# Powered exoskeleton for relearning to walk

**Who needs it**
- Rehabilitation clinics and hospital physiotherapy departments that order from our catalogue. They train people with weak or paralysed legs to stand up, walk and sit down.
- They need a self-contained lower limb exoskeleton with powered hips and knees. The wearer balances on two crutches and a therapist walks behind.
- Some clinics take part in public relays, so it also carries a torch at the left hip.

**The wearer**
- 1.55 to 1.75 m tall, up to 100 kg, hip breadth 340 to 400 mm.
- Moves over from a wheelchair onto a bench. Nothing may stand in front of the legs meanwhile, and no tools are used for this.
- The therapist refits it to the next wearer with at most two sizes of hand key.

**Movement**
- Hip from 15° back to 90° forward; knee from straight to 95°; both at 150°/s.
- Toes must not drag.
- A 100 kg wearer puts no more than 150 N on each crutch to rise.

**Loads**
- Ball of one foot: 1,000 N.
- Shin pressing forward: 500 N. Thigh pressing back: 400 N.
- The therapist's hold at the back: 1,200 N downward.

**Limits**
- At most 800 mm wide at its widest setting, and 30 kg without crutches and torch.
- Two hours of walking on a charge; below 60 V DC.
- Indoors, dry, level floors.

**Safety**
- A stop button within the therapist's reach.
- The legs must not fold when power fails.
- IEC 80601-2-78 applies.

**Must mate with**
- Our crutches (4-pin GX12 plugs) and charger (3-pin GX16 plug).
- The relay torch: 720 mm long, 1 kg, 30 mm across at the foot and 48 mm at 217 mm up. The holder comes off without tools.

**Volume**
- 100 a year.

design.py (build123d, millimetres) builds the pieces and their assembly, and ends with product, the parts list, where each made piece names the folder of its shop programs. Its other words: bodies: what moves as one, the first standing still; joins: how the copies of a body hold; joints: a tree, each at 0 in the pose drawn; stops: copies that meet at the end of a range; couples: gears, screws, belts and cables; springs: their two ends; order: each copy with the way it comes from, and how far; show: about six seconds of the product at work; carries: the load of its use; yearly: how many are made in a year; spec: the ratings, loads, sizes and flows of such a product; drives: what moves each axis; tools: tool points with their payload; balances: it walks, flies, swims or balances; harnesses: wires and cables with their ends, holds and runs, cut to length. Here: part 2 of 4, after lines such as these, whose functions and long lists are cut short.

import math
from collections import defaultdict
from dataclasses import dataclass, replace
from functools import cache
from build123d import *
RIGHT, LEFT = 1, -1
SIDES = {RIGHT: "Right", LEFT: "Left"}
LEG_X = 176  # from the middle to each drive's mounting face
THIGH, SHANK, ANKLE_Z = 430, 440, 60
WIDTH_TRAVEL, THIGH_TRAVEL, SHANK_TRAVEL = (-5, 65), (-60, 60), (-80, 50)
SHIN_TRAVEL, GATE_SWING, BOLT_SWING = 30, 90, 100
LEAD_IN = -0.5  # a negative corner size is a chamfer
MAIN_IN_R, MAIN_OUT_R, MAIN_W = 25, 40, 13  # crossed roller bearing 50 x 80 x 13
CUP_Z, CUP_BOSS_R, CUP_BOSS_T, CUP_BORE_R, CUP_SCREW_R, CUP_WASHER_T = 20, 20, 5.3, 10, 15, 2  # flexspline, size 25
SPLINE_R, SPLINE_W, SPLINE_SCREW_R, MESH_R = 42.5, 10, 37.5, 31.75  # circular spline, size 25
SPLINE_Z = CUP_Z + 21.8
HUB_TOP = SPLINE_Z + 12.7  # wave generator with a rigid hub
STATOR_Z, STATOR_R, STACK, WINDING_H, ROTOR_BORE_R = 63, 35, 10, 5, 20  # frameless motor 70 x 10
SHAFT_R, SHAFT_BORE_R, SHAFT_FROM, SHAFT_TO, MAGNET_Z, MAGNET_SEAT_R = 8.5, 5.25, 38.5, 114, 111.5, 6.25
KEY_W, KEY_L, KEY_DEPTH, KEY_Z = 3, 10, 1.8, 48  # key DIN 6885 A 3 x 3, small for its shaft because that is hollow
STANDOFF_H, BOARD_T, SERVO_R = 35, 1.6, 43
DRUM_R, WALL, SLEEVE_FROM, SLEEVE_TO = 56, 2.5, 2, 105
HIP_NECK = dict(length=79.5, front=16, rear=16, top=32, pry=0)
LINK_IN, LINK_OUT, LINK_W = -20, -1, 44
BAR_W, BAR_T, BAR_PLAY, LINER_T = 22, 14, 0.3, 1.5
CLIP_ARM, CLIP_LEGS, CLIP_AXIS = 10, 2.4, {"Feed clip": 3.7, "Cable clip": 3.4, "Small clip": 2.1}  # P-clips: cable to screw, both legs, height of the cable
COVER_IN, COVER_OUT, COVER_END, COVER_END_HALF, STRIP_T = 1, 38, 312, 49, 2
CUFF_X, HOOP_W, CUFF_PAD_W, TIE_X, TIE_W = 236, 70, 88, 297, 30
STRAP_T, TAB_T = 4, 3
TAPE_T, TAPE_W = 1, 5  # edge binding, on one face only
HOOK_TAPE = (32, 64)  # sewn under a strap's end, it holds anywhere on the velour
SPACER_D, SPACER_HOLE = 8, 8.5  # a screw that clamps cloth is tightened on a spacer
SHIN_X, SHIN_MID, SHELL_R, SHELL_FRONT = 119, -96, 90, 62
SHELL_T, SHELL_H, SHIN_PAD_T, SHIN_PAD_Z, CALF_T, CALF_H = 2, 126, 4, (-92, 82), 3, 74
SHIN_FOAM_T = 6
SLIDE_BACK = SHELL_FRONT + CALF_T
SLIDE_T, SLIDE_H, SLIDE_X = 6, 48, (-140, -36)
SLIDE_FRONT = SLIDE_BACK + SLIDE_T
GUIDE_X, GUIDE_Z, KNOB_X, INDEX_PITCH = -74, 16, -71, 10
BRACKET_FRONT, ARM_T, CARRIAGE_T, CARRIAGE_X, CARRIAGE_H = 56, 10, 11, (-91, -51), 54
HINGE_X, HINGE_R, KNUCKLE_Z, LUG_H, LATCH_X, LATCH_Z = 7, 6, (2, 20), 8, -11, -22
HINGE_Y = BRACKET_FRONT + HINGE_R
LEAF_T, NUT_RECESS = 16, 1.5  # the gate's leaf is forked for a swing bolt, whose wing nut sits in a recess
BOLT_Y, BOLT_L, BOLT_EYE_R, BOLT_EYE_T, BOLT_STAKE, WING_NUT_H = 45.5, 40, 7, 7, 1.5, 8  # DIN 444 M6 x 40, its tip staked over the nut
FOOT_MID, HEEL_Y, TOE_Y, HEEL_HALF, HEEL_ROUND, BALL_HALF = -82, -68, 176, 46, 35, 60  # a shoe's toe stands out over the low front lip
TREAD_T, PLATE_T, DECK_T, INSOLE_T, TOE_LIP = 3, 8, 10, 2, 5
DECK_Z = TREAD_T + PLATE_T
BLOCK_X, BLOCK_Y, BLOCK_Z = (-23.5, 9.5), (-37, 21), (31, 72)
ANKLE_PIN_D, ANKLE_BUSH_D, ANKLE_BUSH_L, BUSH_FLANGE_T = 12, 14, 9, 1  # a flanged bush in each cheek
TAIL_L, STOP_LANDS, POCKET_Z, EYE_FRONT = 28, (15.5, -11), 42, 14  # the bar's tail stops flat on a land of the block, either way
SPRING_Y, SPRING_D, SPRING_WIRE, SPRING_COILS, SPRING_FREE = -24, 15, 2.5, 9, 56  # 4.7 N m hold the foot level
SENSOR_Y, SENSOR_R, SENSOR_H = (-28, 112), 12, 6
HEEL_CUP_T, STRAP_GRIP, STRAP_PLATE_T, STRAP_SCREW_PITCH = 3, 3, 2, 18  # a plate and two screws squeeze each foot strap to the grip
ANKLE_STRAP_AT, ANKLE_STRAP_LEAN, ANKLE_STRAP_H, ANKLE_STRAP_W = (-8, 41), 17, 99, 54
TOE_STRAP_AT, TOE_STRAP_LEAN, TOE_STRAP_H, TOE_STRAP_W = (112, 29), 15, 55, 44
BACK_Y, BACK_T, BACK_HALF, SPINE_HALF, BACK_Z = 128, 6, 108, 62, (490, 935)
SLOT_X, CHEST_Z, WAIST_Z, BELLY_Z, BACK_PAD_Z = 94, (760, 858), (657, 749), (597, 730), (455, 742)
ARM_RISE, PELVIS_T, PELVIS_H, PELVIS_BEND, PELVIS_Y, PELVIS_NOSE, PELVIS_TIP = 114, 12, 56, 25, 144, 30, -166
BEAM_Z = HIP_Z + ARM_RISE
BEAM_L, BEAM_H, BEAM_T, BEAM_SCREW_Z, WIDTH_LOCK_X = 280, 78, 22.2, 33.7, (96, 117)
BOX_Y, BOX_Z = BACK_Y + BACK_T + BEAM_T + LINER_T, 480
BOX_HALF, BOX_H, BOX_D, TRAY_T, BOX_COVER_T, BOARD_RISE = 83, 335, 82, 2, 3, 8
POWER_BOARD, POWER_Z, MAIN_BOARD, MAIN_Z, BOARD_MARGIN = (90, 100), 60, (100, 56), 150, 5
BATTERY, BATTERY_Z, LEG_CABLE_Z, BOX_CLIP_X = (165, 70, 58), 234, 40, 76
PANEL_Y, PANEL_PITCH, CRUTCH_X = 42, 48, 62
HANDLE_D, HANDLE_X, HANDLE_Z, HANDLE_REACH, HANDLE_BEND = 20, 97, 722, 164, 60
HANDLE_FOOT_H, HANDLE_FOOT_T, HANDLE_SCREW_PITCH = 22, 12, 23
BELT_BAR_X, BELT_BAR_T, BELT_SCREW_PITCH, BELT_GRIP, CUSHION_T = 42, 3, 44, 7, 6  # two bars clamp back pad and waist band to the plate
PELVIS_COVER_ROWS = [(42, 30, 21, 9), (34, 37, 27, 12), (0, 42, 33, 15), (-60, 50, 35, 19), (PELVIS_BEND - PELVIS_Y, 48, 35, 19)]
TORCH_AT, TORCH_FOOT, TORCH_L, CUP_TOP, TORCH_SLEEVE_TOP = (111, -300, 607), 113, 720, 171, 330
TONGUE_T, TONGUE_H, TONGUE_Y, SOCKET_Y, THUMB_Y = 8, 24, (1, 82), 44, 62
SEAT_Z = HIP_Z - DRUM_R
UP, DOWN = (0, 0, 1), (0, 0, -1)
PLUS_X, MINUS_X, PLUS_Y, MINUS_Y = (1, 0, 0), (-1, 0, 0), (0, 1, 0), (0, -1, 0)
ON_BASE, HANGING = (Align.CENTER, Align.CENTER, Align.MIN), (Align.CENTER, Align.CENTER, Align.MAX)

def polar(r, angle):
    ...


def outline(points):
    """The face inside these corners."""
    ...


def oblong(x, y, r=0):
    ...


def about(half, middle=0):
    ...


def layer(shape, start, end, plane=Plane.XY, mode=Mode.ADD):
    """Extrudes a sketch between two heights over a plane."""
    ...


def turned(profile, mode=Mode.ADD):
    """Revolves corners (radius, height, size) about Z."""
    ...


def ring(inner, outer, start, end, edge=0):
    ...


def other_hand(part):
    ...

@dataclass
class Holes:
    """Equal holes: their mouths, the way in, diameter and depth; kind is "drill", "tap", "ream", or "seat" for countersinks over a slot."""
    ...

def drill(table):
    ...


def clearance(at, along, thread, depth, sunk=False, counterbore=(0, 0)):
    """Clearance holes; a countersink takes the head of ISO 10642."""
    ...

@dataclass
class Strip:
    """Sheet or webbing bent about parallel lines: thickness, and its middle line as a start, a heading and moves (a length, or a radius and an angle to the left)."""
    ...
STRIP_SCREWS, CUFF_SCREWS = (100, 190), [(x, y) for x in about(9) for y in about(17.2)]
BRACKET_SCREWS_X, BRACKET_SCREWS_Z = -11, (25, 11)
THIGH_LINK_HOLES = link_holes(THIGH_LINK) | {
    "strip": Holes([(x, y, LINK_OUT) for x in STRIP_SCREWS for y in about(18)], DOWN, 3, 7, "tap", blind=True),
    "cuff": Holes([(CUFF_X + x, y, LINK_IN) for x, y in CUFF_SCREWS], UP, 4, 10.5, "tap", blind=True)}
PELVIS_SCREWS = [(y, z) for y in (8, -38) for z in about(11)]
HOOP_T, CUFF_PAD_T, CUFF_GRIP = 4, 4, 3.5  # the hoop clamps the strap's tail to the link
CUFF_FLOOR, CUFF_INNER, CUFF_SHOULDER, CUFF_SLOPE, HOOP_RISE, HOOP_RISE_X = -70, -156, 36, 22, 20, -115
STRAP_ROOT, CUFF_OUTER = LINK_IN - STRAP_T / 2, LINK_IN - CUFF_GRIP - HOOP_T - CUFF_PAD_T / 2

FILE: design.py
def under_strap(x, gap=0):
    """The point at x of the pad's middle line, where it lies under the strap's slope."""
    return x, CUFF_SHOULDER + (STRAP_ROOT - x) * math.tan(math.radians(CUFF_SLOPE)) - ((STRAP_T + CUFF_PAD_T) / 2 + gap) / math.cos(math.radians(CUFF_SLOPE))


CUFF_PAD = Strip.through(CUFF_PAD_T, [
    under_strap(-60), (*under_strap(CUFF_OUTER), 12), (CUFF_OUTER, CUFF_FLOOR, 47), (HOOP_RISE_X, CUFF_FLOOR, 96),
    (CUFF_INNER, CUFF_FLOOR + (HOOP_RISE_X - CUFF_INNER) * math.tan(math.radians(HOOP_RISE)), 34), (*under_strap(CUFF_INNER, TAPE_T), 29), under_strap(-62, TAPE_T)])
CUFF_HOOP, CUFF_BINDING = CUFF_PAD.beside(HOOP_T, 1, 2, 7), CUFF_PAD.binding(-1, 1, 10)
CUFF_LAP = CUFF_PAD.beside(STRAP_T, 1, 8, 10, TAPE_T)
THIGH_STRAP = Strip.through(STRAP_T, [
    (STRAP_ROOT, -34), (STRAP_ROOT, CUFF_SHOULDER, 16), (*under_strap(CUFF_LAP.start[0], -(STRAP_T + CUFF_PAD_T) / 2), CUFF_LAP.moves[1][0]), CUFF_LAP.start])
THIGH_BINDING = THIGH_STRAP.binding(-1, 2, 4)
LOCKS_UNDER_HOOP = [CUFF_X - x for x, _, _ in THIGH_LINK_HOLES["lock"].at if x > CUFF_X - HOOP_W / 2]
TIE_HALF = COVER_END_HALF + 1.8
TIE_STRAP = Strip.through(3, [(30, -TIE_HALF), (-6, -TIE_HALF, 8), (-22.5, -26, 14), (-22.5, 26, 14), (-6, TIE_HALF, 10), (COVER_OUT + 4, TIE_HALF, 16),
                              (52, 5, 90), (46, -90, 200), (50, -190, 120), (92, -270)])
TIE_BINDING = TIE_STRAP.binding(1, 6)


def cuff_screws(x):
    return [(x, y, z) for z, y in CUFF_SCREWS]


HOOP_HOLES = {"link": clearance(cuff_screws(LINK_IN - CUFF_GRIP - HOOP_T), PLUS_X, 4, HOOP_T, sunk=True)}


def cuff_hoop(side):
    with BuildPart() as hoop:
        add(CUFF_HOOP.solid(about(HOOP_W / 2), 6))
        Holes([(LINK_IN - CUFF_GRIP, 0, side * z) for z in LOCKS_UNDER_HOOP], MINUS_X, 4.5, HOOP_T).cut()  # a key reaches the thigh's lock screws
        drill(HOOP_HOLES)
    return hoop.part


def make_right_cuff_hoop():
    return cuff_hoop(RIGHT)


def make_left_cuff_hoop():
    return cuff_hoop(LEFT)


def make_cuff_pad():
    with BuildPart() as pad:
        add(CUFF_PAD.solid(about(CUFF_PAD_W / 2), 14))
        Holes(cuff_screws(CUFF_OUTER + CUFF_PAD_T), MINUS_X, 10, 2 * CUFF_PAD_T).cut()  # over the hoop's screws
    return pad.part


def thigh_strap(side):
    with BuildPart() as strap:
        add(THIGH_STRAP.solid(about(CUFF_PAD_W / 2), 12))
        Holes(cuff_screws(LINK_IN), MINUS_X, SPACER_HOLE, STRAP_T).cut()
        lock_way = oblong(about(6.5), (side * (LOCKS_UNDER_HOOP[-1] - 7), side * CUFF_PAD_W), 6)  # for the heads of the undone lock screws
        layer(lock_way, LINK_IN - STRAP_T, LINK_IN, Plane.YZ, Mode.SUBTRACT)
    return strap.part


def make_right_thigh_strap():
    return thigh_strap(RIGHT)


def make_left_thigh_strap():
    return thigh_strap(LEFT)


def make_thigh_binding():
    return THIGH_BINDING.solid(about(TAPE_W / 2))


def make_cuff_binding():
    return CUFF_BINDING.solid(about(TAPE_W / 2))


def make_seam_tape():
    with BuildPart() as tape:
        Box(TAPE_W, CUFF_PAD_W - 2 * TAPE_W - 1, TAPE_T, align=ON_BASE)
    return tape.part


def make_hook_tape():
    with BuildPart() as tape:
        layer(oblong(about(HOOK_TAPE[0] / 2), about(HOOK_TAPE[1] / 2), 6), 0, TAPE_T)
    return tape.part


def make_tie_strap():
    with BuildPart() as strap:
        add(TIE_STRAP.solid(about(TIE_W / 2), 10))
        with Locations(TIE_STRAP.seat(8, TIE_STRAP.moves[8] - 4, 1)):
            Cylinder(2, TIE_STRAP.t, align=HANGING, mode=Mode.SUBTRACT)
    return strap.part


def make_tie_binding():
    inside = replace(TIE_STRAP.binding(1, 4).shortened(TAPE_W), t=2 * TAPE_T)
    with BuildPart() as tape:
        add(TIE_BINDING.solid(about(TIE_W / 2), 10))
        add(inside.solid(about(TIE_W / 2 - TAPE_W), 10 - TAPE_W), mode=Mode.SUBTRACT)
    return tape.part


def tab_outline(inset=0):
    return oblong(about(44 - inset), about(21 - inset), 16 - inset)


def make_strap_tab():
    with BuildPart() as tab:
        layer(tab_outline(), 0, TAB_T)
    return tab.part


def make_tab_binding():
    with BuildPart() as tape:
        layer(tab_outline(), 0, TAPE_T)
        layer(tab_outline(TAPE_W), 0, TAPE_T, mode=Mode.SUBTRACT)
    return tape.part


# ================================================================ shin support
SHELL_CENTRE = (SHIN_MID, SHELL_FRONT - SHELL_R)
SHIN_SHELL = Strip.arc(SHELL_T, SHELL_CENTRE, SHELL_R - SHELL_T / 2, 90, 45)
SHIN_PAD_HALF = 50
SHIN_PAD = Strip.arc(SHIN_PAD_T, SHELL_CENTRE, SHELL_R - SHELL_T - SHIN_PAD_T / 2, 90, SHIN_PAD_HALF)
SHIN_CUSHION = Strip.arc(SHIN_FOAM_T, SHELL_CENTRE, SHELL_R - SHELL_T - SHIN_PAD_T - SHIN_FOAM_T / 2, 90, SHIN_PAD_HALF)
CALF_R, CALF_WRAP, CALF_TURN, LOOP_ANGLE = SHELL_R + CALF_T / 2, 52, 7.5, 46
FOLD_R, FOLD_FLAT = 4.5, 0.5
FOLD_IN, FOLD_OUT = ([(FOLD_R, turn), FOLD_FLAT, (FOLD_R, turn)] for turn in (-90, 90))
CALF_HALF = [36, *FOLD_IN, 36, *FOLD_OUT, 50, (16, 90), 6, (CALF_TURN, 90 - CALF_WRAP)]  # the ends, which close round the calf, lie folded away
CALF_CORNER = Vector(SHELL_CENTRE) + Vector(polar(CALF_R - CALF_TURN, 90 - CALF_WRAP))
CALF_STRAP = Strip(CALF_T, (CALF_CORNER.X + CALF_TURN - 66, CALF_CORNER.Y - 22 + 4 * FOLD_R + 2 * FOLD_FLAT), 0, [*CALF_HALF, (CALF_R, 2 * CALF_WRAP), *CALF_HALF[::-1]])
SHIN_BINDING, CALF_BINDING = SHIN_PAD.binding(-1), CALF_STRAP.patch(len(CALF_HALF), TAPE_T, LOOP_ANGLE - 2)
SHELL_SCREWS_Z = about(6.5)
SHELL_HOLES = {"slide": clearance([(SHIN_MID, SHELL_FRONT - SHELL_T - 0.1, z) for z in SHELL_SCREWS_Z], PLUS_Y, 4, SHELL_T + CALF_T + 0.2)}
CALF_HOLES = {"spacer": Holes([(SHIN_MID, SLIDE_BACK, z) for z in SHELL_SCREWS_Z], MINUS_Y, SPACER_HOLE, CALF_T + 0.5)}
SLIDE_HOLES = {
    "index": Holes([(KNOB_X + k * INDEX_PITCH, SLIDE_FRONT, 0) for k in range(-5, 4)], MINUS_Y, 3.2, SLIDE_T),
    "shell": Holes([(SHIN_MID, SLIDE_BACK, z) for z in SHELL_SCREWS_Z], PLUS_Y, 4, SLIDE_T, "tap")}
ARM_END, ARM_FRONT, ARM_SHOULDER = HINGE_X + HINGE_R, BRACKET_FRONT + LEAF_T, -46
ARM_HOLES = {
    "knob": Holes([(KNOB_X, SLIDE_FRONT + CARRIAGE_T, 0)], MINUS_Y, 6, CARRIAGE_T, "tap"),
    "guide": Holes([(GUIDE_X, SLIDE_FRONT, z) for z in about(GUIDE_Z)], PLUS_Y, 3, 6, "tap", blind=True),
    "shoulder": Holes([(ARM_SHOULDER, SLIDE_FRONT + ARM_T, z) for z in about(19)], MINUS_Y, 3, ARM_T),
    "hinge": Holes([(HINGE_X, HINGE_Y, KNUCKLE_Z[1])], DOWN, 6.05, KNUCKLE_Z[1] - KNUCKLE_Z[0], "ream")}
LUGS_Z = (KNUCKLE_Z[0] - LUG_H, KNUCKLE_Z[1] + LUG_H)
BRACKET_HOLES = {
    "link": clearance([(BRACKET_SCREWS_X, BRACKET_FRONT, z) for z in BRACKET_SCREWS_Z], MINUS_Y, 5, BRACKET_FRONT - LINK_W / 2, counterbore=(9.5, 11)),
    "latch": Holes([(LINK_OUT - 1, BOLT_Y, LATCH_Z)], MINUS_X, 5.98, LINK_OUT - 1 - LINK_IN, "ream"),
    "hinge": Holes([(HINGE_X, HINGE_Y, LUGS_Z[1])], DOWN, 5.98, LUGS_Z[1] - LUGS_Z[0], "ream")}


def make_shin_shell():
    with BuildPart() as shell:
        add(SHIN_SHELL.solid(about(SHELL_H / 2), 20))
        drill(SHELL_HOLES)
    return shell.part


def make_shin_pad():
    return SHIN_PAD.solid(SHIN_PAD_Z, 14)


def make_shin_cushion():
    return SHIN_CUSHION.solid(SHIN_PAD_Z, 14)


def make_shin_binding():
    return SHIN_BINDING.border(SHIN_PAD_Z, 14)


def make_calf_binding():
    return CALF_BINDING.solid(about(TAPE_W / 2))


def make_calf_strap():
    with BuildPart() as strap:
        add(CALF_STRAP.solid(about(CALF_H / 2), 14))
        drill(CALF_HOLES)
    return strap.part


def make_shin_slide():
    with BuildPart() as slide:
        layer(oblong(SLIDE_X, about(SLIDE_H / 2), 5), -SLIDE_FRONT, -SLIDE_BACK, Plane.XZ)
        for z in about(GUIDE_Z):
            for span in ((SLIDE_X[0] + 5, GUIDE_X - 7), (GUIDE_X - 2, GUIDE_X + SHIN_TRAVEL + 2)):  # the ends of the second stop the guide screw
                layer(oblong(span, about(2.1, z), 1.7), -SLIDE_FRONT, -SLIDE_BACK, Plane.XZ, Mode.SUBTRACT)
            layer(oblong((GUIDE_X - 4, GUIDE_X + SHIN_TRAVEL + 4), about(4, z), 4), -SLIDE_BACK - 3, -SLIDE_BACK, Plane.XZ, Mode.SUBTRACT)
        drill(SLIDE_HOLES)
    return slide.part


# The arm seen along the shank. Its square tail meets the bracket when the gate stands open.
CRANK_ROUND, ARM_CRANK = 5.5, (-38, -15)
ARM_PLAN = [(CARRIAGE_X[0], SLIDE_FRONT), (-31.5, SLIDE_FRONT, CRANK_ROUND), (-24.5, BRACKET_FRONT, CRANK_ROUND), (ARM_END, BRACKET_FRONT, HINGE_R + 1), (ARM_END, ARM_FRONT),
            (-21, ARM_FRONT, CRANK_ROUND), (-27.5, SLIDE_FRONT + ARM_T, CRANK_ROUND), (CARRIAGE_X[1], SLIDE_FRONT + ARM_T), *((x, SLIDE_FRONT + CARRIAGE_T) for x in CARRIAGE_X[::-1])]


@cache
def make_right_shin_arm():
    top, (low, high), leaf = CARRIAGE_H / 2, KNUCKLE_Z, HINGE_X - 10.5
    face = [(CARRIAGE_X[0], top, 2), (ARM_SHOULDER, top, 6), (-34, 14, 8), (-18, 14, 8), (-8, high, 6), (ARM_END, high), (ARM_END, low), (leaf, low, 3.2), (leaf, LATCH_Z - 8, 2),
            (-20, LATCH_Z - 8, 3), (-26, -15, 5), (-34, -15, 6), (ARM_SHOULDER, -top, 6), (CARRIAGE_X[0], -top, 2)]
    with BuildPart() as arm:
        layer(outline(ARM_PLAN), -top, top)
        for way in SIDES:  # lips that guide the slide
            layer(oblong(CARRIAGE_X, (way * (SLIDE_H / 2 + 0.1), way * top)), -SLIDE_FRONT, 4 - SLIDE_FRONT, Plane.XZ)
        layer(outline(face), -100, 0, Plane.XZ, Mode.INTERSECT)
        layer(oblong(about(3.3, LATCH_X), (LATCH_Z - 20, LATCH_Z + 3.1), 3.3), -ARM_FRONT, -BRACKET_FRONT, Plane.XZ, Mode.SUBTRACT)
        with Locations(Plane((LATCH_X, ARM_FRONT, LATCH_Z), z_dir=PLUS_Y)):
            Cylinder(5.75, NUT_RECESS, align=HANGING, mode=Mode.SUBTRACT)
        drill(ARM_HOLES)
    return arm.part


def make_left_shin_arm():
    return other_hand(make_right_shin_arm())


@cache
def make_right_shin_bracket():
    root, outer = LINK_W / 2, LINK_OUT - 1
    with BuildPart() as bracket:
        layer(outline([(root, 33), (BRACKET_FRONT, 33, 2), (BRACKET_FRONT, LATCH_Z - 9, 2), (BOLT_Y - 11, LATCH_Z - 9, 2), (BOLT_Y - 11, -6, 8), (root, 2)]), LINK_IN, outer, Plane.YZ)
        layer(oblong((outer, ARM_END), (BRACKET_FRONT - 12, BRACKET_FRONT)), *LUGS_Z)
        for span in ((LUGS_Z[0], KNUCKLE_Z[0] - 0.1), (KNUCKLE_Z[1] + 0.1, LUGS_Z[1])):
            layer(oblong(about(HINGE_R, HINGE_X), about(HINGE_R, HINGE_Y)), *span)
        fork = oblong(about(BOLT_EYE_T / 2 + 0.1, LATCH_X), (LATCH_Z - 20, LATCH_Z + BOLT_EYE_R + 3), 3.2)
        layer(fork, -BRACKET_FRONT, BOLT_EYE_R + 0.4 - BOLT_Y, Plane.XZ, Mode.SUBTRACT)
        drill(BRACKET_HOLES)
    return bracket.part


def make_left_shin_bracket():
    return other_hand(make_right_shin_bracket())


KNOB_R, KNOB_H, KNOB_NECK_R, KNOB_RELIEF, KNOB_PIN, KNOB_GAP = 7.5, 7, 2.3, 2.2, 3, 1.5
KNOB_STEM = CARRIAGE_T + KNOB_GAP
LOCK_KNOB = [(0, -KNOB_STEM - KNOB_PIN), (1.5, -KNOB_STEM - KNOB_PIN, -0.4), (1.5, -KNOB_STEM), (3, -KNOB_STEM, -0.6), (3, -KNOB_RELIEF), (KNOB_NECK_R, -KNOB_RELIEF),
             (KNOB_NECK_R, 0), (KNOB_R, 0, LEAD_IN), (KNOB_R, KNOB_H, 2), (0, KNOB_H)]


def make_lock_knob():
    """An M6 pin screw: its point enters a hole of the shin slide, and its shoulder presses the slide against the guide screws."""
    with BuildPart() as knob:
        turned(LOCK_KNOB)
    return knob.part


# ================================================================ foot
def sole(heel=0, toe=0):
    """Corners of the sole, from the outer side of the heel round the toe, grown by so much."""
    half = [(HEEL_HALF + heel, HEEL_Y - heel, HEEL_ROUND + heel), (HEEL_HALF + heel, 42, 50), (BALL_HALF + toe, 84, 30), (BALL_HALF + toe, TOE_Y + toe, 46 + toe)]
    return [(FOOT_MID + x, y, r) for x, y, r in half] + [(FOOT_MID - x, y, r) for x, y, r in half[::-1]]


BLOCK_SCREWS = [(x, y) for x in about(12, -BAR_T / 2) for y in (-18, 8)]
DECK_SCREWS = [(FOOT_MID + x, y) for x, y in ((0, -55), (-26, 20), (26, 20), (-38, 138), (38, 138))]
FOOTPLATE_HOLES = {
    "block": clearance([(x, y, TREAD_T) for x, y in BLOCK_SCREWS], UP, 5, PLATE_T, sunk=True),
    "deck": Holes([(x, y, DECK_Z) for x, y in DECK_SCREWS], DOWN, 4, PLATE_T, "tap")}
FOOT_BRACKET_HOLES = {
    "block": clearance([(x, y, BLOCK_Z[0]) for x, y in BLOCK_SCREWS], DOWN, 5, BLOCK_Z[0] - DECK_Z),
    "spring": Holes([(-BAR_T / 2, SPRING_Y, BLOCK_Z[0])], DOWN, SPRING_D + 1, BLOCK_Z[0] - DECK_Z)}
ANKLE_BLOCK_HOLES = {
    "block": Holes([(x, y, BLOCK_Z[0]) for x, y in BLOCK_SCREWS], UP, 5, 8.5, "tap", blind=True),
    "spring": Holes([(-BAR_T / 2, SPRING_Y, BLOCK_Z[0])], UP, SPRING_D + 1, POCKET_Z - BLOCK_Z[0]),
    "key": Holes([(-BAR_T / 2, BLOCK_Y[1], ANKLE_Z - 1)], MINUS_Y, 6, 3),
    "clip": Holes([(BLOCK_X[0] + 5, BLOCK_Y[0], POCKET_Z - 3)], PLUS_Y, 4, 7, "tap", blind=True),
    "bush": Holes([(BLOCK_X[1], 0, ANKLE_Z)], MINUS_X, ANKLE_BUSH_D, BLOCK_X[1] - BLOCK_X[0], "ream")}
CHEEKS_X = about(BAR_T / 2 + BUSH_FLANGE_T + 0.05, -BAR_T / 2)
DECK_HOLES = {"plate": clearance([(x, y, DECK_Z + DECK_T) for x, y in DECK_SCREWS], DOWN, 4, DECK_T, counterbore=(8.5, 2.8))}
HEEL_CUP_R, HEEL_CUP_FRONT = HEEL_HALF + HEEL_CUP_T / 2, 26
HEEL_CUP = Strip.through(HEEL_CUP_T, [(FOOT_MID + HEEL_CUP_R, HEEL_CUP_FRONT), (FOOT_MID + HEEL_CUP_R, HEEL_Y - HEEL_CUP_T / 2, HEEL_ROUND + HEEL_CUP_T / 2),
                                      (FOOT_MID - HEEL_CUP_R, HEEL_Y - HEEL_CUP_T / 2, HEEL_ROUND + HEEL_CUP_T / 2), (FOOT_MID - HEEL_CUP_R, HEEL_CUP_FRONT)])
HEEL_SCREWS = [(y, DECK_Z + 5.5) for y in (-14, 8)]
FOOT_WIRE_Y = SENSOR_Y[0]


def from_both_sides(half, points, d, depth, **more):
    return {name: Holes([(FOOT_MID + way * half, y, z) for y, z in points], (-way, 0, 0), d, depth, **more) for name, way in (("outer", 1), ("inner", -1))}


def strap_screws(at, lean):
    return [tuple(Vector(at) + Vector(polar(along, -lean)))[:2] for along in about(STRAP_SCREW_PITCH / 2)]


HEEL_DECK_HOLES = from_both_sides(HEEL_HALF + HEEL_CUP_T, HEEL_SCREWS, 3.4, HEEL_CUP_T)
TOE_INSERT_HOLES = from_both_sides(BALL_HALF, strap_screws(TOE_STRAP_AT, TOE_STRAP_LEAN), 5, 7)  # heat-set inserts M4
HEEL_STRAP_HOLES = from_both_sides(HEEL_HALF + HEEL_CUP_T, strap_screws(ANKLE_STRAP_AT, ANKLE_STRAP_LEAN), 7.1, HEEL_CUP_T)  # self-clinching standoffs M4


def arch(corners):
    """Half of a foot strap, up to the crown where the tab closes it."""
    return Strip.through(STRAP_T, [*corners, (0.5, corners[-1][1])])


ANKLE_STRAP_HALF, TOE_STRAP_HALF = HEEL_HALF + HEEL_CUP_T + STRAP_T / 2, BALL_HALF + STRAP_T / 2
ANKLE_STRAP = arch([(ANKLE_STRAP_HALF, -16), (ANKLE_STRAP_HALF, 25, 12), (59, 59, 24), (50, ANKLE_STRAP_H, 22)])
TOE_STRAP = arch([(TOE_STRAP_HALF, -14), (TOE_STRAP_HALF, 34, 28), (44, TOE_STRAP_H, 26)])
ANKLE_BINDING = ANKLE_STRAP.binding(-1, 1)
STRAP_PLATE_HOLES = {"strap": clearance([(x, 0, STRAP_PLATE_T) for x in about(STRAP_SCREW_PITCH / 2)], DOWN, 4, STRAP_PLATE_T)}


@cache
def make_right_footplate():
    corners, edge, outer = sole(HEEL_CUP_T, 1), FOOT_MID + HEEL_HALF + HEEL_CUP_T, BLOCK_X[1] + 2
    tab = [(edge - 10, HEEL_Y - HEEL_CUP_T, 30), (edge + 12, BLOCK_Y[0], 16), (outer, BLOCK_Y[0], 5), (outer, BLOCK_Y[1], 5), (corners[3][0], BLOCK_Y[1], 20)]  # flared into the sole
    with BuildPart() as plate:
        layer(outline(tab + corners[3:]), TREAD_T, DECK_Z)
        for x, y in (((-38, -8), (32, 94)), ((8, 34), (50, 94)), ((-28, 28), (132, 164)), ((-38, -18), (-46, 10))):  # lightening
            layer(oblong((FOOT_MID + x[0], FOOT_MID + x[1]), y, 9), TREAD_T, DECK_Z, mode=Mode.SUBTRACT)
        drill(FOOTPLATE_HOLES)
    return plate.part


def make_left_footplate():
    return other_hand(make_right_footplate())


def make_tread():
    with BuildPart() as tread:
        layer(outline(sole(HEEL_CUP_T, 2)), *about(TREAD_T / 2))
    return tread.part


def make_insole():
    with BuildPart() as insole:
        layer(outline(sole(-1, -8)), *about(INSOLE_T / 2))
        with Locations(*DECK_SCREWS):
            Hole(4.25)
    return insole.part


@cache
def make_right_sole_deck():
    top = DECK_Z + DECK_T
    with BuildPart() as deck:
        layer(outline(sole()), DECK_Z, top + 18)
        layer(outline(sole(1, -7)), top, top + 18, mode=Mode.SUBTRACT)
        skyline = [(-80, top), (84, top), (95, top + 17, 6), (126, top + 17, 6), (138, top + 3, 8), (TOE_Y + 1, top + TOE_LIP), (TOE_Y + 1, 60), (-80, 60)]  # strap ears and toe lip
        layer(outline(skyline), 2 * FOOT_MID, 0, Plane.YZ, Mode.SUBTRACT)
        for y in SENSOR_Y:  # a thin floor with a stud presses on each sensor
            with Locations((FOOT_MID, y, DECK_Z)):
                Cylinder(SENSOR_R + 8, DECK_T - 2, align=ON_BASE, mode=Mode.SUBTRACT)
            with Locations((FOOT_MID, y, DECK_Z + SENSOR_H)):
                Cylinder(5, DECK_T - SENSOR_H, align=ON_BASE)
        layer(oblong(about(4, FOOT_MID), SENSOR_Y), DECK_Z, DECK_Z + 6, mode=Mode.SUBTRACT)  # wire ways
        layer(outline([(FOOT_MID, FOOT_WIRE_Y - 4), (0, FOOT_WIRE_Y - 4), (0, FOOT_WIRE_Y + 4), (FOOT_MID + 28, FOOT_WIRE_Y + 4), (FOOT_MID + 16, 8), (FOOT_MID, 22)]), DECK_Z, DECK_Z + 6, mode=Mode.SUBTRACT)
        for x in about(23, FOOT_MID):
            layer(oblong(about(14, x), (34, 88), 5), DECK_Z, top - 3, mode=Mode.SUBTRACT)
        layer(oblong(about(26, FOOT_MID), (138, 164), 10), DECK_Z, top - 3, mode=Mode.SUBTRACT)
        drill(DECK_HOLES)
        drill(from_both_sides(HEEL_HALF, HEEL_SCREWS, 2.3, 8))
        drill(TOE_INSERT_HOLES)
    return deck.part


def make_left_sole_deck():
    return other_hand(make_right_sole_deck())


def make_heel_cup():
    ear = ANKLE_STRAP_AT[1] + 12
    with BuildPart() as cup:
        add(HEEL_CUP.solid((DECK_Z, ear)))
        skyline = [(-80, ear - 15), (-33, ear - 15), (-26, ear, 6), (8, ear, 8), (HEEL_CUP_FRONT, DECK_Z + 14), (HEEL_CUP_FRONT, 70), (-80, 70)]
        layer(outline(skyline), 2 * FOOT_MID, 0, Plane.YZ, Mode.SUBTRACT)
        layer(oblong(about(4, FOOT_WIRE_Y), about(7, DECK_Z), 3), 2 * FOOT_MID, 0, Plane.YZ, Mode.SUBTRACT)  # sensor wires
        drill(HEEL_DECK_HOLES)
        drill(HEEL_STRAP_HOLES)
    return cup.part


def foot_strap(strip, width, corner):
    with BuildPart() as strap:
        add(strip.solid(about(width / 2), corner))
        Holes([(strip.start[0] + STRAP_T / 2, 0, z) for z in about(STRAP_SCREW_PITCH / 2)], MINUS_X, SPACER_HOLE, STRAP_T).cut()
    return strap.part


def make_ankle_strap():
    return foot_strap(ANKLE_STRAP, ANKLE_STRAP_W, 16)


def make_ankle_binding():
    return ANKLE_BINDING.solid(about(TAPE_W / 2))


def make_toe_strap():
    return foot_strap(TOE_STRAP, TOE_STRAP_W, 12)


def make_strap_plate():
    with BuildPart() as plate:
        layer(oblong(about(STRAP_SCREW_PITCH / 2 + 9), about(8), 6), 0, STRAP_PLATE_T)
        drill(STRAP_PLATE_HOLES)
    return plate.part


@cache
def make_foot_bracket():
    with BuildPart() as bracket:
        layer(oblong(BLOCK_X, BLOCK_Y, 5), DECK_Z, BLOCK_Z[0])
        layer(oblong(about(6.5, -BAR_T / 2), STOP_LANDS, 6.2), DECK_Z, BLOCK_Z[0], mode=Mode.SUBTRACT)  # lightening
        drill(FOOT_BRACKET_HOLES)
    return bracket.part


def tail_way():
    """The slot between the two stop lands; its corners are relieved, so that the tail lies flat."""
    sides = about(BAR_T / 2 + 0.5, -BAR_T / 2)
    with BuildSketch() as way:
        add(oblong(sides, STOP_LANDS))
        with Locations(*((x - math.copysign(1.3, x), y - math.copysign(1.3, y)) for x in sides for y in STOP_LANDS)):
            Circle(1.9)
    return way.face()


@cache
def make_right_ankle_block():
    way = tail_way()
    with BuildPart() as block:
        layer(oblong(BLOCK_X, BLOCK_Y, 1.5), *BLOCK_Z)
        layer(oblong(CHEEKS_X, (BLOCK_Y[0] + 2.5, BLOCK_Y[1] - 2.5), 4.2), POCKET_Z, BLOCK_Z[1], mode=Mode.SUBTRACT)
        layer(way, BLOCK_Z[0], POCKET_Z, mode=Mode.SUBTRACT)
        drill(ANKLE_BLOCK_HOLES)
    return block.part


def make_left_ankle_block():
    return other_hand(make_right_ankle_block())


# ================================================================ pelvis
BACK_SCREWS = [(x, z) for x in (-45, -18, 18, 45) for z in about(BEAM_SCREW_Z)]
TRAY_SCREWS = [(x, z) for x in about(64) for z in about(BEAM_SCREW_Z)]
CHANNEL_Y = PELVIS_Y - BACK_Y - BACK_T
BEAM_HOLES = {
    "back plate": Holes([(x, 0, z) for x, z in BACK_SCREWS], PLUS_Y, 4, 10, "tap", blind=True),
    "tray": Holes([(x, BEAM_T, z) for x, z in TRAY_SCREWS], MINUS_Y, 4, 10, "tap", blind=True),
    "width lock": Holes([(side * x, CHANNEL_Y, 0) for side in SIDES for x in WIDTH_LOCK_X], MINUS_Y, 8, CHANNEL_Y, "tap")}


def make_pelvis_beam():
    with BuildPart() as beam:
        layer(oblong(about(BEAM_L / 2), about(BEAM_H / 2), 6), -BEAM_T, 0, Plane.XZ)
        layer(oblong(about(BEAM_L / 2), about(PELVIS_H / 2 + 0.25)), -BEAM_T, -CHANNEL_Y, Plane.XZ, Mode.SUBTRACT)
        for x in (-58, 0, 58):
            layer(oblong(about(26, x), about(17), 7), -CHANNEL_Y, -3, Plane.XZ, Mode.SUBTRACT)
        drill(BEAM_HOLES)
    return beam.part


def make_beam_liner():
    """Closes the channel under the box, so that the pelvis arms are guided to their tips."""
    with BuildPart() as liner:
        layer(oblong(about(BOX_HALF - 0.5), about(BEAM_H / 2), 3), 0, LINER_T)
        with Locations(*TRAY_SCREWS):
            Hole(2.25)
    return liner.part


PELVIS_BACK = -PELVIS_Y - PELVIS_T
PELVIS_ARM = Strip.through(PELVIS_T, [(PELVIS_T / 2, PELVIS_NOSE), (PELVIS_T / 2, PELVIS_BACK + PELVIS_T / 2, PELVIS_BEND + PELVIS_T / 2), (PELVIS_TIP, PELVIS_BACK + PELVIS_T / 2)])
TONGUE_SCREWS_Y, SIDE_CLIP_Y, REAR_CLIP_X, PELVIS_COVER_SCREWS_Y = (8, 22), -26, -31, (-66, -108)
PELVIS_ARM_HOLES = {
    "hip bar": Holes([(0, y, z) for y, z in PELVIS_SCREWS], PLUS_X, 6, PELVIS_T, "tap"),
    "torch bracket": Holes([(PELVIS_T, y, 0) for y in TONGUE_SCREWS_Y], MINUS_X, 5, PELVIS_T, "tap"),
    "side clip": Holes([(PELVIS_T, SIDE_CLIP_Y, 0)], MINUS_X, 4, PELVIS_T, "tap"),
    "rear clip": Holes([(REAR_CLIP_X, PELVIS_BACK, z) for z in about(7)], PLUS_Y, 4, PELVIS_T, "tap"),
    "cover": clearance([(0, y, 0) for y in PELVIS_COVER_SCREWS_Y], PLUS_X, 3, PELVIS_T)}


def make_pelvis_arm():
    slot = (WIDTH_LOCK_X[0] - WIDTH_TRAVEL[1] - LEG_X - 4, WIDTH_LOCK_X[1] - WIDTH_TRAVEL[0] - LEG_X + 4)
    with BuildPart() as arm:
        add(PELVIS_ARM.solid(about(PELVIS_H / 2)))
        for z in SIDES:
            nose = [(-20, z * PELVIS_H / 2), (PELVIS_NOSE, z * 17, 5), (PELVIS_NOSE, 0), (PELVIS_NOSE + 5, z * PELVIS_H), (-20, z * PELVIS_H)]
            layer(outline(nose), 0, PELVIS_T, Plane.YZ, Mode.SUBTRACT)
        layer(oblong(slot, about(5), 3.5), PELVIS_Y, -PELVIS_BACK, Plane.XZ, Mode.SUBTRACT)  # its ends stop the clamp screws
        drill(PELVIS_ARM_HOLES)
    return arm.part


@cache
def make_right_pelvis_cover():
    def section(y, width, half, r, inset):
        inner = 0.5 - inset
        return Plane.XZ.offset(-y) * outline([(inner, inset - half), (width - inset, inset - half, r - inset), (width - inset, half - inset, r - inset), (inner, half - inset)])

    corner = Axis((-PELVIS_BEND, PELVIS_COVER_ROWS[-1][0], 0), DOWN)
    with BuildPart() as cover:
        for inset, mode in ((0, Mode.ADD), (WALL, Mode.SUBTRACT)):
            with BuildPart(mode=mode):
                sections = [section(y - inset * (y > 0), *row, inset) for y, *row in PELVIS_COVER_ROWS]
                loft(sections[:2])
                loft(sections[1:])
                revolve(sections[-1], corner, 90)
        for y in PELVIS_COVER_SCREWS_Y:
            with Locations(Plane((PELVIS_T, y, 0), z_dir=PLUS_X)):
                Cylinder(4, 36, align=ON_BASE)
                Cylinder(1.15, 17, align=ON_BASE, mode=Mode.SUBTRACT)
        layer(oblong((-5, 26), about(HIP_NECK["front"] - WALL), 3), -40, -20, mode=Mode.SUBTRACT)  # the wires go down to the hip
    return cover.part


def make_left_pelvis_cover():
    with BuildPart() as cover:
        mirror(make_right_pelvis_cover(), Plane.XZ)
        layer(oblong((-5, PELVIS_T + TONGUE_T + 0.5), (-50, -PELVIS_NOSE)), *about(TONGUE_H / 2 + 0.5), mode=Mode.SUBTRACT)  # for the torch bracket
    return cover.part


# ================================================================ back plate and corset, drawn where they stand
WAIST_MID = sum(WAIST_Z) / 2
BELT_SCREWS = [(x, z) for x in about(BELT_BAR_X) for z in about(BELT_SCREW_PITCH / 2, WAIST_MID)]
BACK_PLATE_HOLES = {
    "belt": Holes([(x, BACK_Y, z) for x, z in BELT_SCREWS], PLUS_Y, 4, BACK_T, "tap"),
    "beam": clearance([(x, BACK_Y, BEAM_Z + z) for x, z in BACK_SCREWS], PLUS_Y, 4, BACK_T, sunk=True),
    "handle": clearance([(x, BACK_Y, HANDLE_Z + k * HANDLE_SCREW_PITCH) for x in about(HANDLE_X) for k in (-1, 0, 1)], PLUS_Y, 6, BACK_T)}


def make_back_plate():
    half = [(SPINE_HALF, BACK_Z[0], 20), (SPINE_HALF, 660, 20), (BACK_HALF, 688, 12), (BACK_HALF, BACK_Z[1], 32)]
    with BuildPart() as plate:
        layer(outline(half + [(-x, z, r) for x, z, r in half[::-1]]), -BACK_Y - BACK_T, -BACK_Y, Plane.XZ)
        windows = [oblong(about(4.5, x), (CHEST_Z[0] - 2, 874), 2) for x in about(SLOT_X)]
        windows += [oblong(about(38), z, 12) for z in ((510, 565), (597, 629))]  # lightening
        for window in windows:
            layer(window, -BACK_Y - BACK_T, -BACK_Y, Plane.XZ, Mode.SUBTRACT)
        drill(BACK_PLATE_HOLES)
    return plate.part


def belt(start, moves):
    """The left half of a belt; a last arc brings it to the middle of the belly, where the belt opens."""
    at, heading = Strip(STRAP_T, start, 0, moves).stations()[-1]
    angle = 180 + heading
    return Strip(STRAP_T, start, 0, [*moves, (at.X / math.sin(math.radians(angle)), 0.1 - angle)])


WAIST_BACK_R, CHEST_HALF, WAIST_HALF = 120, (CHEST_Z[1] - CHEST_Z[0]) / 2, (WAIST_Z[1] - WAIST_Z[0]) / 2

CHEST_BAND = belt((0, BACK_Y + BACK_T + STRAP_T / 2), [SLOT_X - 6, (6, -90), BACK_T, (6, 62), 20, (100, -62), 2, (58, -70), 4])
WAIST_BAND = belt((0.5, BACK_Y - 1.5 * STRAP_T), [SPINE_HALF - 0.5, (WAIST_BACK_R, -90), 2, (52, -68), 4])
CHEST_PATCH, CHEST_HOOKS = CHEST_BAND.patch(7, 3, 34), CHEST_BAND.patch(9, TAPE_T, 15, -90)
WAIST_PATCH, BELLY_HOOKS = WAIST_BAND.patch(3, 3, 33), WAIST_BAND.patch(5, TAPE_T, 14.5, -90)
CHEST_FLAP, BELLY_PANEL = CHEST_HOOKS.beside(3, -1), BELLY_HOOKS.beside(STRAP_T, -1)
CHEST_BINDING, WAIST_BINDING = CHEST_BAND.binding(1, 5), WAIST_BAND.binding(1, 1)
BELLY_BINDING, FLAP_BINDING, CHEST_PATCH_BINDING, WAIST_PATCH_BINDING = (cloth.binding(-1) for cloth in (BELLY_PANEL, CHEST_FLAP, CHEST_PATCH, WAIST_PATCH))
FLAP_Z, CHEST_PATCH_Z, WAIST_PATCH_Z = (CHEST_Z[0] + TAPE_W, CHEST_Z[1] - TAPE_W), about(43), about(41)
BACK_PAD_WING = (WAIST_BACK_R + STRAP_T, -62)
BACK_PAD_EDGE = Strip(STRAP_T, (SPINE_HALF, BACK_Y - STRAP_T / 2), 0, [BACK_PAD_WING]).stations()[-1][0]
BACK_PAD = Strip(STRAP_T, (-BACK_PAD_EDGE.X, BACK_PAD_EDGE.Y), -BACK_PAD_WING[1], [BACK_PAD_WING, 2 * SPINE_HALF, BACK_PAD_WING])


def make_chest_band():
    return CHEST_BAND.solid(about(CHEST_HALF))


def make_chest_patch():
    return CHEST_PATCH.solid(CHEST_PATCH_Z, 6)


def make_chest_patch_binding():
    return CHEST_PATCH_BINDING.border(CHEST_PATCH_Z, 6)


def make_chest_flap():
    return CHEST_FLAP.solid(FLAP_Z, 3)


def make_flap_binding():
    return FLAP_BINDING.border(FLAP_Z, 3)


def make_chest_hook_tape():
    return CHEST_HOOKS.solid(FLAP_Z, 3)


def make_belly_hook_tape():
    return BELLY_HOOKS.solid((WAIST_Z[0], BELLY_Z[1]), 9)


def make_waist_band():
    with BuildPart() as band:
        add(WAIST_BAND.solid(about(WAIST_HALF)))
        Holes([(BELT_BAR_X, BACK_Y - STRAP_T, z) for z in about(BELT_SCREW_PITCH / 2)], MINUS_Y, SPACER_HOLE, STRAP_T).cut()
    return band.part


def make_waist_patch():
    return WAIST_PATCH.solid(WAIST_PATCH_Z, 6)


def make_waist_patch_binding():
    return WAIST_PATCH_BINDING.border(WAIST_PATCH_Z, 6)


def make_chest_binding():
    return CHEST_BINDING.solid(about(TAPE_W / 2))


def make_waist_binding():
    return WAIST_BINDING.solid(about(TAPE_W / 2))


def belly_outline(inset=0):
    half, low, high = abs(BELLY_BINDING.start[0]) + 0.15 - inset, BELLY_Z[0] + inset, BELLY_Z[1] - inset
    return outline([(-half, low + 11, 9 - inset), (0, low, 300), (half, low + 11, 9 - inset), (half, high, 9 - inset), (-half, high, 9 - inset)])


def make_belly_panel():
    low = BELLY_Z[0]
    with BuildPart() as panel:
        add(BELLY_PANEL.solid((low - 10, BELLY_Z[1]), 9))
        layer(outline([(-100, low + 12), (0, low, 300), (100, low + 12), (100, low - 20), (-100, low - 20)]), 0, 100, Plane.XZ, Mode.SUBTRACT)
    return panel.part


def make_belly_binding():
    with BuildPart() as tape:
        add(BELLY_BINDING.solid(BELLY_Z))
        layer(belly_outline(), 0, 100, Plane.XZ, Mode.INTERSECT)
        layer(belly_outline(TAPE_W), 0, 100, Plane.XZ, Mode.SUBTRACT)
    return tape.part


def make_back_pad():
    with BuildPart() as pad:
        add(BACK_PAD.solid(BACK_PAD_Z, 12))
        Holes([(x, BACK_Y, z) for x, z in BELT_SCREWS], MINUS_Y, SPACER_HOLE, STRAP_T).cut()
    return pad.part


BELT_BAR_HOLES = {"plate": clearance([(0, y, BELT_BAR_T) for y in about(BELT_SCREW_PITCH / 2)], DOWN, 4, BELT_BAR_T, sunk=True)}


def belt_bar_outline(grown=0):
    return oblong(about(8 + grown), about(BELT_SCREW_PITCH / 2 + 11 + grown), 6 + grown)


def make_belt_bar():
    with BuildPart() as bar:
        layer(belt_bar_outline(), 0, BELT_BAR_T)
        drill(BELT_BAR_HOLES)
    return bar.part


def make_lumbar_cushion():
    """Keeps the wearer's back off the belt bars."""
    with BuildPart() as cushion:
        layer(oblong(about(SPINE_HALF - 1), about(WAIST_HALF - 2), 10), 0, CUSHION_T)
        for x in about(BELT_BAR_X):
            layer(Pos(x, 0) * belt_bar_outline(1), 0, CUSHION_T, mode=Mode.SUBTRACT)
    return cushion.part


HANDLE_HOLES = {"end": Holes([(x, 0, 0) for x in about(HANDLE_X)], PLUS_Y, 6, 15, "tap", blind=True)}
HANDLE_FOOT_HOLES = {"plate": Holes([(x, 0, HANDLE_FOOT_T) for x in about(HANDLE_SCREW_PITCH)], DOWN, 6, HANDLE_FOOT_T, "tap")}


def make_handle_foot():
    """A flanged socket, which takes the bending at each end of the handle."""
    with BuildPart() as foot:
        layer(oblong(about(HANDLE_SCREW_PITCH + 9), about(HANDLE_D / 2 + 4), 12), 0, HANDLE_FOOT_T)
        Cylinder(HANDLE_D / 2 + 3.5, HANDLE_FOOT_H, align=ON_BASE)
        Hole(HANDLE_D / 2 + 0.1)
        drill(HANDLE_FOOT_HOLES)
    return foot.part


def make_handle():
    with BuildPart() as handle:
        with BuildLine() as path:
            FilletPolyline((-HANDLE_X, 0), (-HANDLE_X, HANDLE_REACH), (HANDLE_X, HANDLE_REACH), (HANDLE_X, 0), radius=HANDLE_BEND)
        with BuildSketch(Plane((-HANDLE_X, 0, 0), z_dir=PLUS_Y)):
            Circle(HANDLE_D / 2)
        sweep(path=path.line)
        drill(HANDLE_HOLES)
    return handle.part


# ================================================================ control box: Y to the rear from the beam, Z up from its bottom
FOLD, RETURN = TRAY_T / 2, 22
TRAY = Strip.through(TRAY_T, [(BOX_D - FOLD, RETURN), (BOX_D - FOLD, FOLD, 3), (FOLD, FOLD, 3), (FOLD, BOX_H - FOLD, 3), (BOX_D - FOLD, BOX_H - FOLD, 3), (BOX_D - FOLD, BOX_H - RETURN)], Plane.YZ)
COVER_HALF, COVER_DEPTH = BOX_HALF + BOX_COVER_T / 2, BOX_D + BOX_COVER_T / 2
BOX_COVER = Strip.through(BOX_COVER_T, [(-COVER_HALF, 0.5), (-COVER_HALF, COVER_DEPTH, 8), (COVER_HALF, COVER_DEPTH, 8), (COVER_HALF, 0.5)])
HOLDER_T, FOAM_T, FOAM_SQUEEZE = 1.5, 3, 1
HOLDER_Y = (TRAY_T + HOLDER_T / 2, TRAY_T + BATTERY[1] + HOLDER_T / 2)
HOLDER_Z = (BATTERY[2] + HOLDER_T) / 2 + FOAM_T - FOAM_SQUEEZE  # from the battery's middle
BATTERY_BRACKET = Strip.through(HOLDER_T, [(HOLDER_Y[0], HOLDER_Z + 19), (HOLDER_Y[0], HOLDER_Z, 2.75), (HOLDER_Y[1], HOLDER_Z, 2.75), (HOLDER_Y[1], HOLDER_Z - 16)], Plane.YZ)
HOLDER_SCREW_Z = HOLDER_Z + 12
BOX_SCREWS = [(x, z) for x in about(55) for z in (13, BOX_H - 13)]


def board_holes(size):
    return [(x, y) for x in about(size[0] / 2 - BOARD_MARGIN) for y in about(size[1] / 2 - BOARD_MARGIN)]


TRAY_HOLES = {
    "beam": clearance([(x, TRAY_T, BEAM_Z - BOX_Z + z) for x, z in TRAY_SCREWS], MINUS_Y, 4, TRAY_T),
    "standoff": Holes([(x, 0, z + y) for size, z in ((POWER_BOARD, POWER_Z), (MAIN_BOARD, MAIN_Z)) for x, y in board_holes(size)], PLUS_Y, 4.2, TRAY_T),
    "floor nut": Holes([(x, 0, z) for x in about(28) for z in about(HOLDER_SCREW_Z, BATTERY_Z)] + [(x, 0, LEG_CABLE_Z - CLIP_ARM) for x in about(BOX_CLIP_X - 2)], PLUS_Y, 5.4, TRAY_T),
    "cover nut": Holes([(x, BOX_D - TRAY_T, z) for x, z in BOX_SCREWS], PLUS_Y, 5.4, TRAY_T),
    "crutch": Holes([(x, PANEL_Y, TRAY_T) for x in about(CRUTCH_X)], DOWN, 12.2, TRAY_T),  # GX12 sockets
    "panel": Holes([(x, PANEL_Y, BOX_H) for x in (0, PANEL_PITCH)], DOWN, 16.2, TRAY_T)}  # 16 mm stop button, GX16 socket
BOX_COVER_HOLES = {"tray": clearance([(x, BOX_D + BOX_COVER_T, z) for x, z in BOX_SCREWS], MINUS_Y, 4, BOX_COVER_T)}
HOLDER_HOLES = {"tray": clearance([(x, TRAY_T + HOLDER_T, HOLDER_SCREW_Z) for x in about(28)], MINUS_Y, 4, HOLDER_T)}


def make_box_tray():
    with BuildPart() as tray:
        add(TRAY.solid(about(BOX_HALF - 0.5)))
        for side in SIDES:  # clears the cover's round corners
            layer(outline([(side * BOX_HALF, BOX_D - 16), (side * (BOX_HALF - 7), BOX_D - 9), (side * (BOX_HALF - 7), BOX_D), (side * BOX_HALF, BOX_D)]), 0, BOX_H, mode=Mode.SUBTRACT)
        layer(oblong(about(9.6, -PANEL_PITCH), about(6.45, PANEL_Y)), BOX_H - TRAY_T, BOX_H, mode=Mode.SUBTRACT)  # rocker switch 19.2 x 12.9
        drill(TRAY_HOLES)
    return tray.part


def make_box_cover():
    with BuildPart() as cover:
        add(BOX_COVER.solid((0, BOX_H), 4))
        layer(oblong((-10, 14), about(7, LEG_CABLE_Z), 5), -2 * BOX_HALF, 2 * BOX_HALF, Plane.YZ, Mode.SUBTRACT)  # leg wires
        for z in (40, 49, 58, 67, 150, 159, 168, 177):  # vents
            layer(oblong(about(40), about(1.75, z), 1.75), -BOX_D - BOX_COVER_T, -BOX_D, Plane.XZ, Mode.SUBTRACT)
        drill(BOX_COVER_HOLES)
    return cover.part


def make_battery_bracket():
    with BuildPart() as bracket:
        add(BATTERY_BRACKET.solid(about(40), 4))
        drill(HOLDER_HOLES)
    return bracket.part


def make_battery_pad():
    with BuildPart() as pad:
        layer(oblong(about(38), about(27), 4), 0, FOAM_T)
    return pad.part


LEG_PEGS = {side: (side * 40, LEG_CABLE_Z - POWER_Z) for side in SIDES}  # pegs of the Micro-Fit 3.0 headers


def plain_board(size):
    with BuildPart() as board:
        layer(oblong(about(size[0] / 2), about(size[1] / 2), 3), 0, BOARD_T)
        with Locations(*board_holes(size)):
            Hole(1.6)
    return board.part


def make_power_board():
    with BuildPart() as board:
        add(plain_board(POWER_BOARD))
        with Locations(*LEG_PEGS.values()):
            Hole(1.5)
    return board.part


def make_main_board():
    return plain_board(MAIN_BOARD)


# ================================================================ torch holder
TONGUE_HOLES = {
    "pelvis": clearance([(PELVIS_T + TONGUE_T, -y, 0) for y in TONGUE_SCREWS_Y], MINUS_X, 5, TONGUE_T),
    "thumb screw": clearance([(PELVIS_T + TONGUE_T, -THUMB_Y, 0)], MINUS_X, 5, TONGUE_T)}  # its tip enters here, and its collar seats on the insert
TONGUE_X = PELVIS_T + TONGUE_T / 2
ELBOW = Vector(TORCH_AT) - Vector(LEG_X, 0, BEAM_Z)
WRIST_HEADING, WRIST_L, PEG, PEG_L, PRINT_PLAY = 30, 20, 20, 26, 0.25
WRIST = ELBOW + Vector(polar(WRIST_L, WRIST_HEADING))
# Torch arm sections: middle, heading, width, height.
TORCH_ARM_ROWS = [((TONGUE_X, -86, 0), -90, 22, 48), ((32, -125, -1), -58, 15, 50), ((50, -175, -3), -90, 14, 46), ((31, -228, -5), -128, 22, 40),
                  (tuple(WRIST + Vector(polar(48, WRIST_HEADING))), WRIST_HEADING - 180, 35, 37)]
# The torch: radius and height.
TORCH_SHAPE = [(15, 0), (19, 58), (24, 217), (25, 320), (30, 480), (33, TORCH_L)]


def make_torch_bracket():
    with BuildPart() as tongue:
        layer(oblong((-TONGUE_Y[1], -TONGUE_Y[0]), about(TONGUE_H / 2), 3), PELVIS_T, PELVIS_T + TONGUE_T, Plane.YZ)
        drill(TONGUE_HOLES)
    return tongue.part


def facing(at, heading):
    return Plane(at, x_dir=polar(1, heading + 90), z_dir=polar(1, heading))


def make_torch_arm():
    def section(at, heading, width, height):
        return facing(at, heading) * oblong(about(width / 2), about(height / 2), 0.46 * width)

    with BuildPart() as arm:
        sections = [section(*row) for row in TORCH_ARM_ROWS]
        loft(sections)
        extrude(sections[0], -TORCH_ARM_ROWS[0][0][1] - SOCKET_Y, dir=PLUS_Y)
        loft([sections[-1], section(WRIST, WRIST_HEADING - 180, 30, 31)])
        at, heading, width, height = TORCH_ARM_ROWS[-2]
        extrude(section(at, heading, width + 6, height + 6) - section(at, heading, width - 2, height - 2), 0.6, both=True, mode=Mode.SUBTRACT)  # seam
        layer(oblong(about(TONGUE_T / 2 + PRINT_PLAY, TONGUE_X), about(TONGUE_H / 2 + PRINT_PLAY)), SOCKET_Y, TONGUE_Y[1], Plane.XZ, Mode.SUBTRACT)
        layer(oblong(about(PEG / 2 + PRINT_PLAY), about(PEG / 2 + PRINT_PLAY), 5), 0, PEG_L + 1, facing(WRIST, WRIST_HEADING), Mode.SUBTRACT)
        with Locations(Plane((TONGUE_X + 11, -THUMB_Y, 0), z_dir=PLUS_X)):  # heat-set insert M5
            Cylinder(3, 9, align=HANGING, mode=Mode.SUBTRACT)
    return arm.part


def make_torch_cup():
    (foot_r, _), (mouth_r, _) = TORCH_SHAPE[:2]
    with BuildPart() as cup:
        turned([(0, -14), (12.5, -14, 12), (11.5, 45, 200), (22.5, CUP_TOP - 20), (21.8, CUP_TOP - 19), (23.5, CUP_TOP - 18), (24.5, CUP_TOP), (21.6, CUP_TOP), (21.6, CUP_TOP - 12),
                (mouth_r - 0.6, CUP_TOP - 12), (foot_r + 0.2, TORCH_FOOT), (0, TORCH_FOOT)])
        with Locations(facing((0, 0, 0), WRIST_HEADING)):
            Cone(11.5, 14, WRIST_L, align=ON_BASE)
        layer(oblong(about(PEG / 2), about(PEG / 2), 5), WRIST_L, WRIST_L + PEG_L, facing((0, 0, 0), WRIST_HEADING))
    return cup.part


def make_torch_sleeve():
    (low_r, _), (high_r, _) = TORCH_SHAPE[1:3]
    with BuildPart() as sleeve:
        turned([(low_r + 0.2, CUP_TOP - 12), (21.4, CUP_TOP - 12, LEAD_IN), (21.4, CUP_TOP), (23, CUP_TOP), (30, CUP_TOP + 90, 400), (31, TORCH_SLEEVE_TOP, 2),
                (high_r + 0.2, TORCH_SLEEVE_TOP, -1), (low_r + 0.2, CUP_TOP)])
    return sleeve.part


# ================================================================ bought parts
def make_torch():
    with BuildPart() as torch:
        turned([(0, 0), TORCH_SHAPE[0], *((r, z, 600) for r, z in TORCH_SHAPE[1:-1]), TORCH_SHAPE[-1], (31, TORCH_L), (29, 560), (0, 560)])
        with Locations((0, 0, 588)):  # air holes
            with PolarLocations(30, 6, 15):
                Cylinder(7, 14, rotation=(0, 90, 0), mode=Mode.SUBTRACT)
    return torch.part


def make_bench_frame():
    top = SEAT_Z - 48
    with BuildPart() as frame:
        for x in about(232):
            for y in (-122, 140):
                layer(oblong(about(14, x), about(18, y), 5), 40, top)
                layer(oblong(about(17, x), about(21, y), 9), 0, 55)
            layer(oblong(about(12, x), (-122, 140)), top - 40, top)
        for y in (-122, 140):
            layer(oblong(about(232), about(12, y)), 278, 336)
        for x in about(276):  # height knobs
            with Locations(Plane((x, -20, top + 20), z_dir=(x, 0, 0))):
                Cylinder(27, 22, align=ON_BASE)
            layer(oblong(about(24, 0.92 * x), about(12, -20)), top - 12, top)
    return frame.part


def make_bench_seat():
    with BuildPart() as seat:
        layer(oblong(about(272), (-72, 165), 20), SEAT_Z - 48, SEAT_Z)
        fillet(seat.edges().group_by(Axis.Z)[-1], 12)
    return seat.part


def plain_ring(inner, outer, height, edge=0):
    with BuildPart() as part:
        turned(ring(inner / 2, outer / 2, 0, height, edge))
    return part.part


def ball_race(size, outer):
    bore, outside, width = size
    split = bore + 0.32 * (outside - bore)
    r, rim, middle = split / 2 + 0.2 * outer, (outside if outer else bore) / 2, width / 2
    with BuildPart() as race:
        turned([(rim, 0, -0.3), (r, 0), (r, middle - 1.4), (r + 1.4, middle), (r, middle + 1.4), (r, width), (rim, width, -0.3)])
    return race.part


def roller_race(outer):
    pitch, roller, middle = 32.15, 3.5, MAIN_W / 2
    gap, rim = (0.25, MAIN_OUT_R) if outer else (-0.25, MAIN_IN_R)
    with BuildPart() as race:
        turned([(rim, 0, -0.6), (pitch + gap, 0), (pitch + gap, middle - roller), (pitch + gap / 2 + roller, middle), (pitch + gap, middle + roller), (pitch + gap, MAIN_W), (rim, MAIN_W, -0.6)])
    return race.part


def make_circular_spline():
    with BuildPart() as spline:
        turned([(MESH_R + 0.06, 0), (SPLINE_R, 0, -0.8), (SPLINE_R, SPLINE_W, -0.8), (MESH_R + 0.06, SPLINE_W)])
        with PolarLocations(SPLINE_SCREW_R, 12):
            Hole(2.25)
    return spline.part


def make_flexspline():
    r, teeth = MESH_R - 0.22, SPLINE_Z - CUP_Z
    with BuildPart() as cup:
        turned([(CUP_BORE_R, 0, -0.4), (CUP_BOSS_R, 0), (CUP_BOSS_R, 0.4), (r - 0.4, 0.4, 3), (r - 0.4, teeth - 0.8), (r, teeth), (r, teeth + SPLINE_W), (r - 1.15, teeth + SPLINE_W),
                (r - 1.15, 1.15, 2.25), (CUP_BOSS_R, 1.15), (CUP_BOSS_R, CUP_BOSS_T), (CUP_BORE_R, CUP_BOSS_T)])
        with PolarLocations(CUP_SCREW_R, 8):
            Hole(3.3)
    return cup.part


def make_wave_generator():
    hub, face = HUB_TOP - SPLINE_Z, SPLINE_W - 0.3
    with BuildPart() as plug:
        turned([(SHAFT_R, 0), (30.2, 0), (30.2, face), (27.8, face), (27.8, face - 2), (24.2, face - 2), (24.2, face), (14, face), (14, hub), (SHAFT_R, hub, LEAD_IN)])
        layer(oblong(about(KEY_W / 2), (0, SHAFT_R + 1.4)), 0, hub, mode=Mode.SUBTRACT)
    return plug.part


def make_stator():
    with BuildPart() as stack:
        turned(ring(25.5, STATOR_R, 0, STACK))
        with PolarLocations(25.5, 18):
            Box(2.4, 1.2, STACK, align=ON_BASE, mode=Mode.SUBTRACT)
    return stack.part
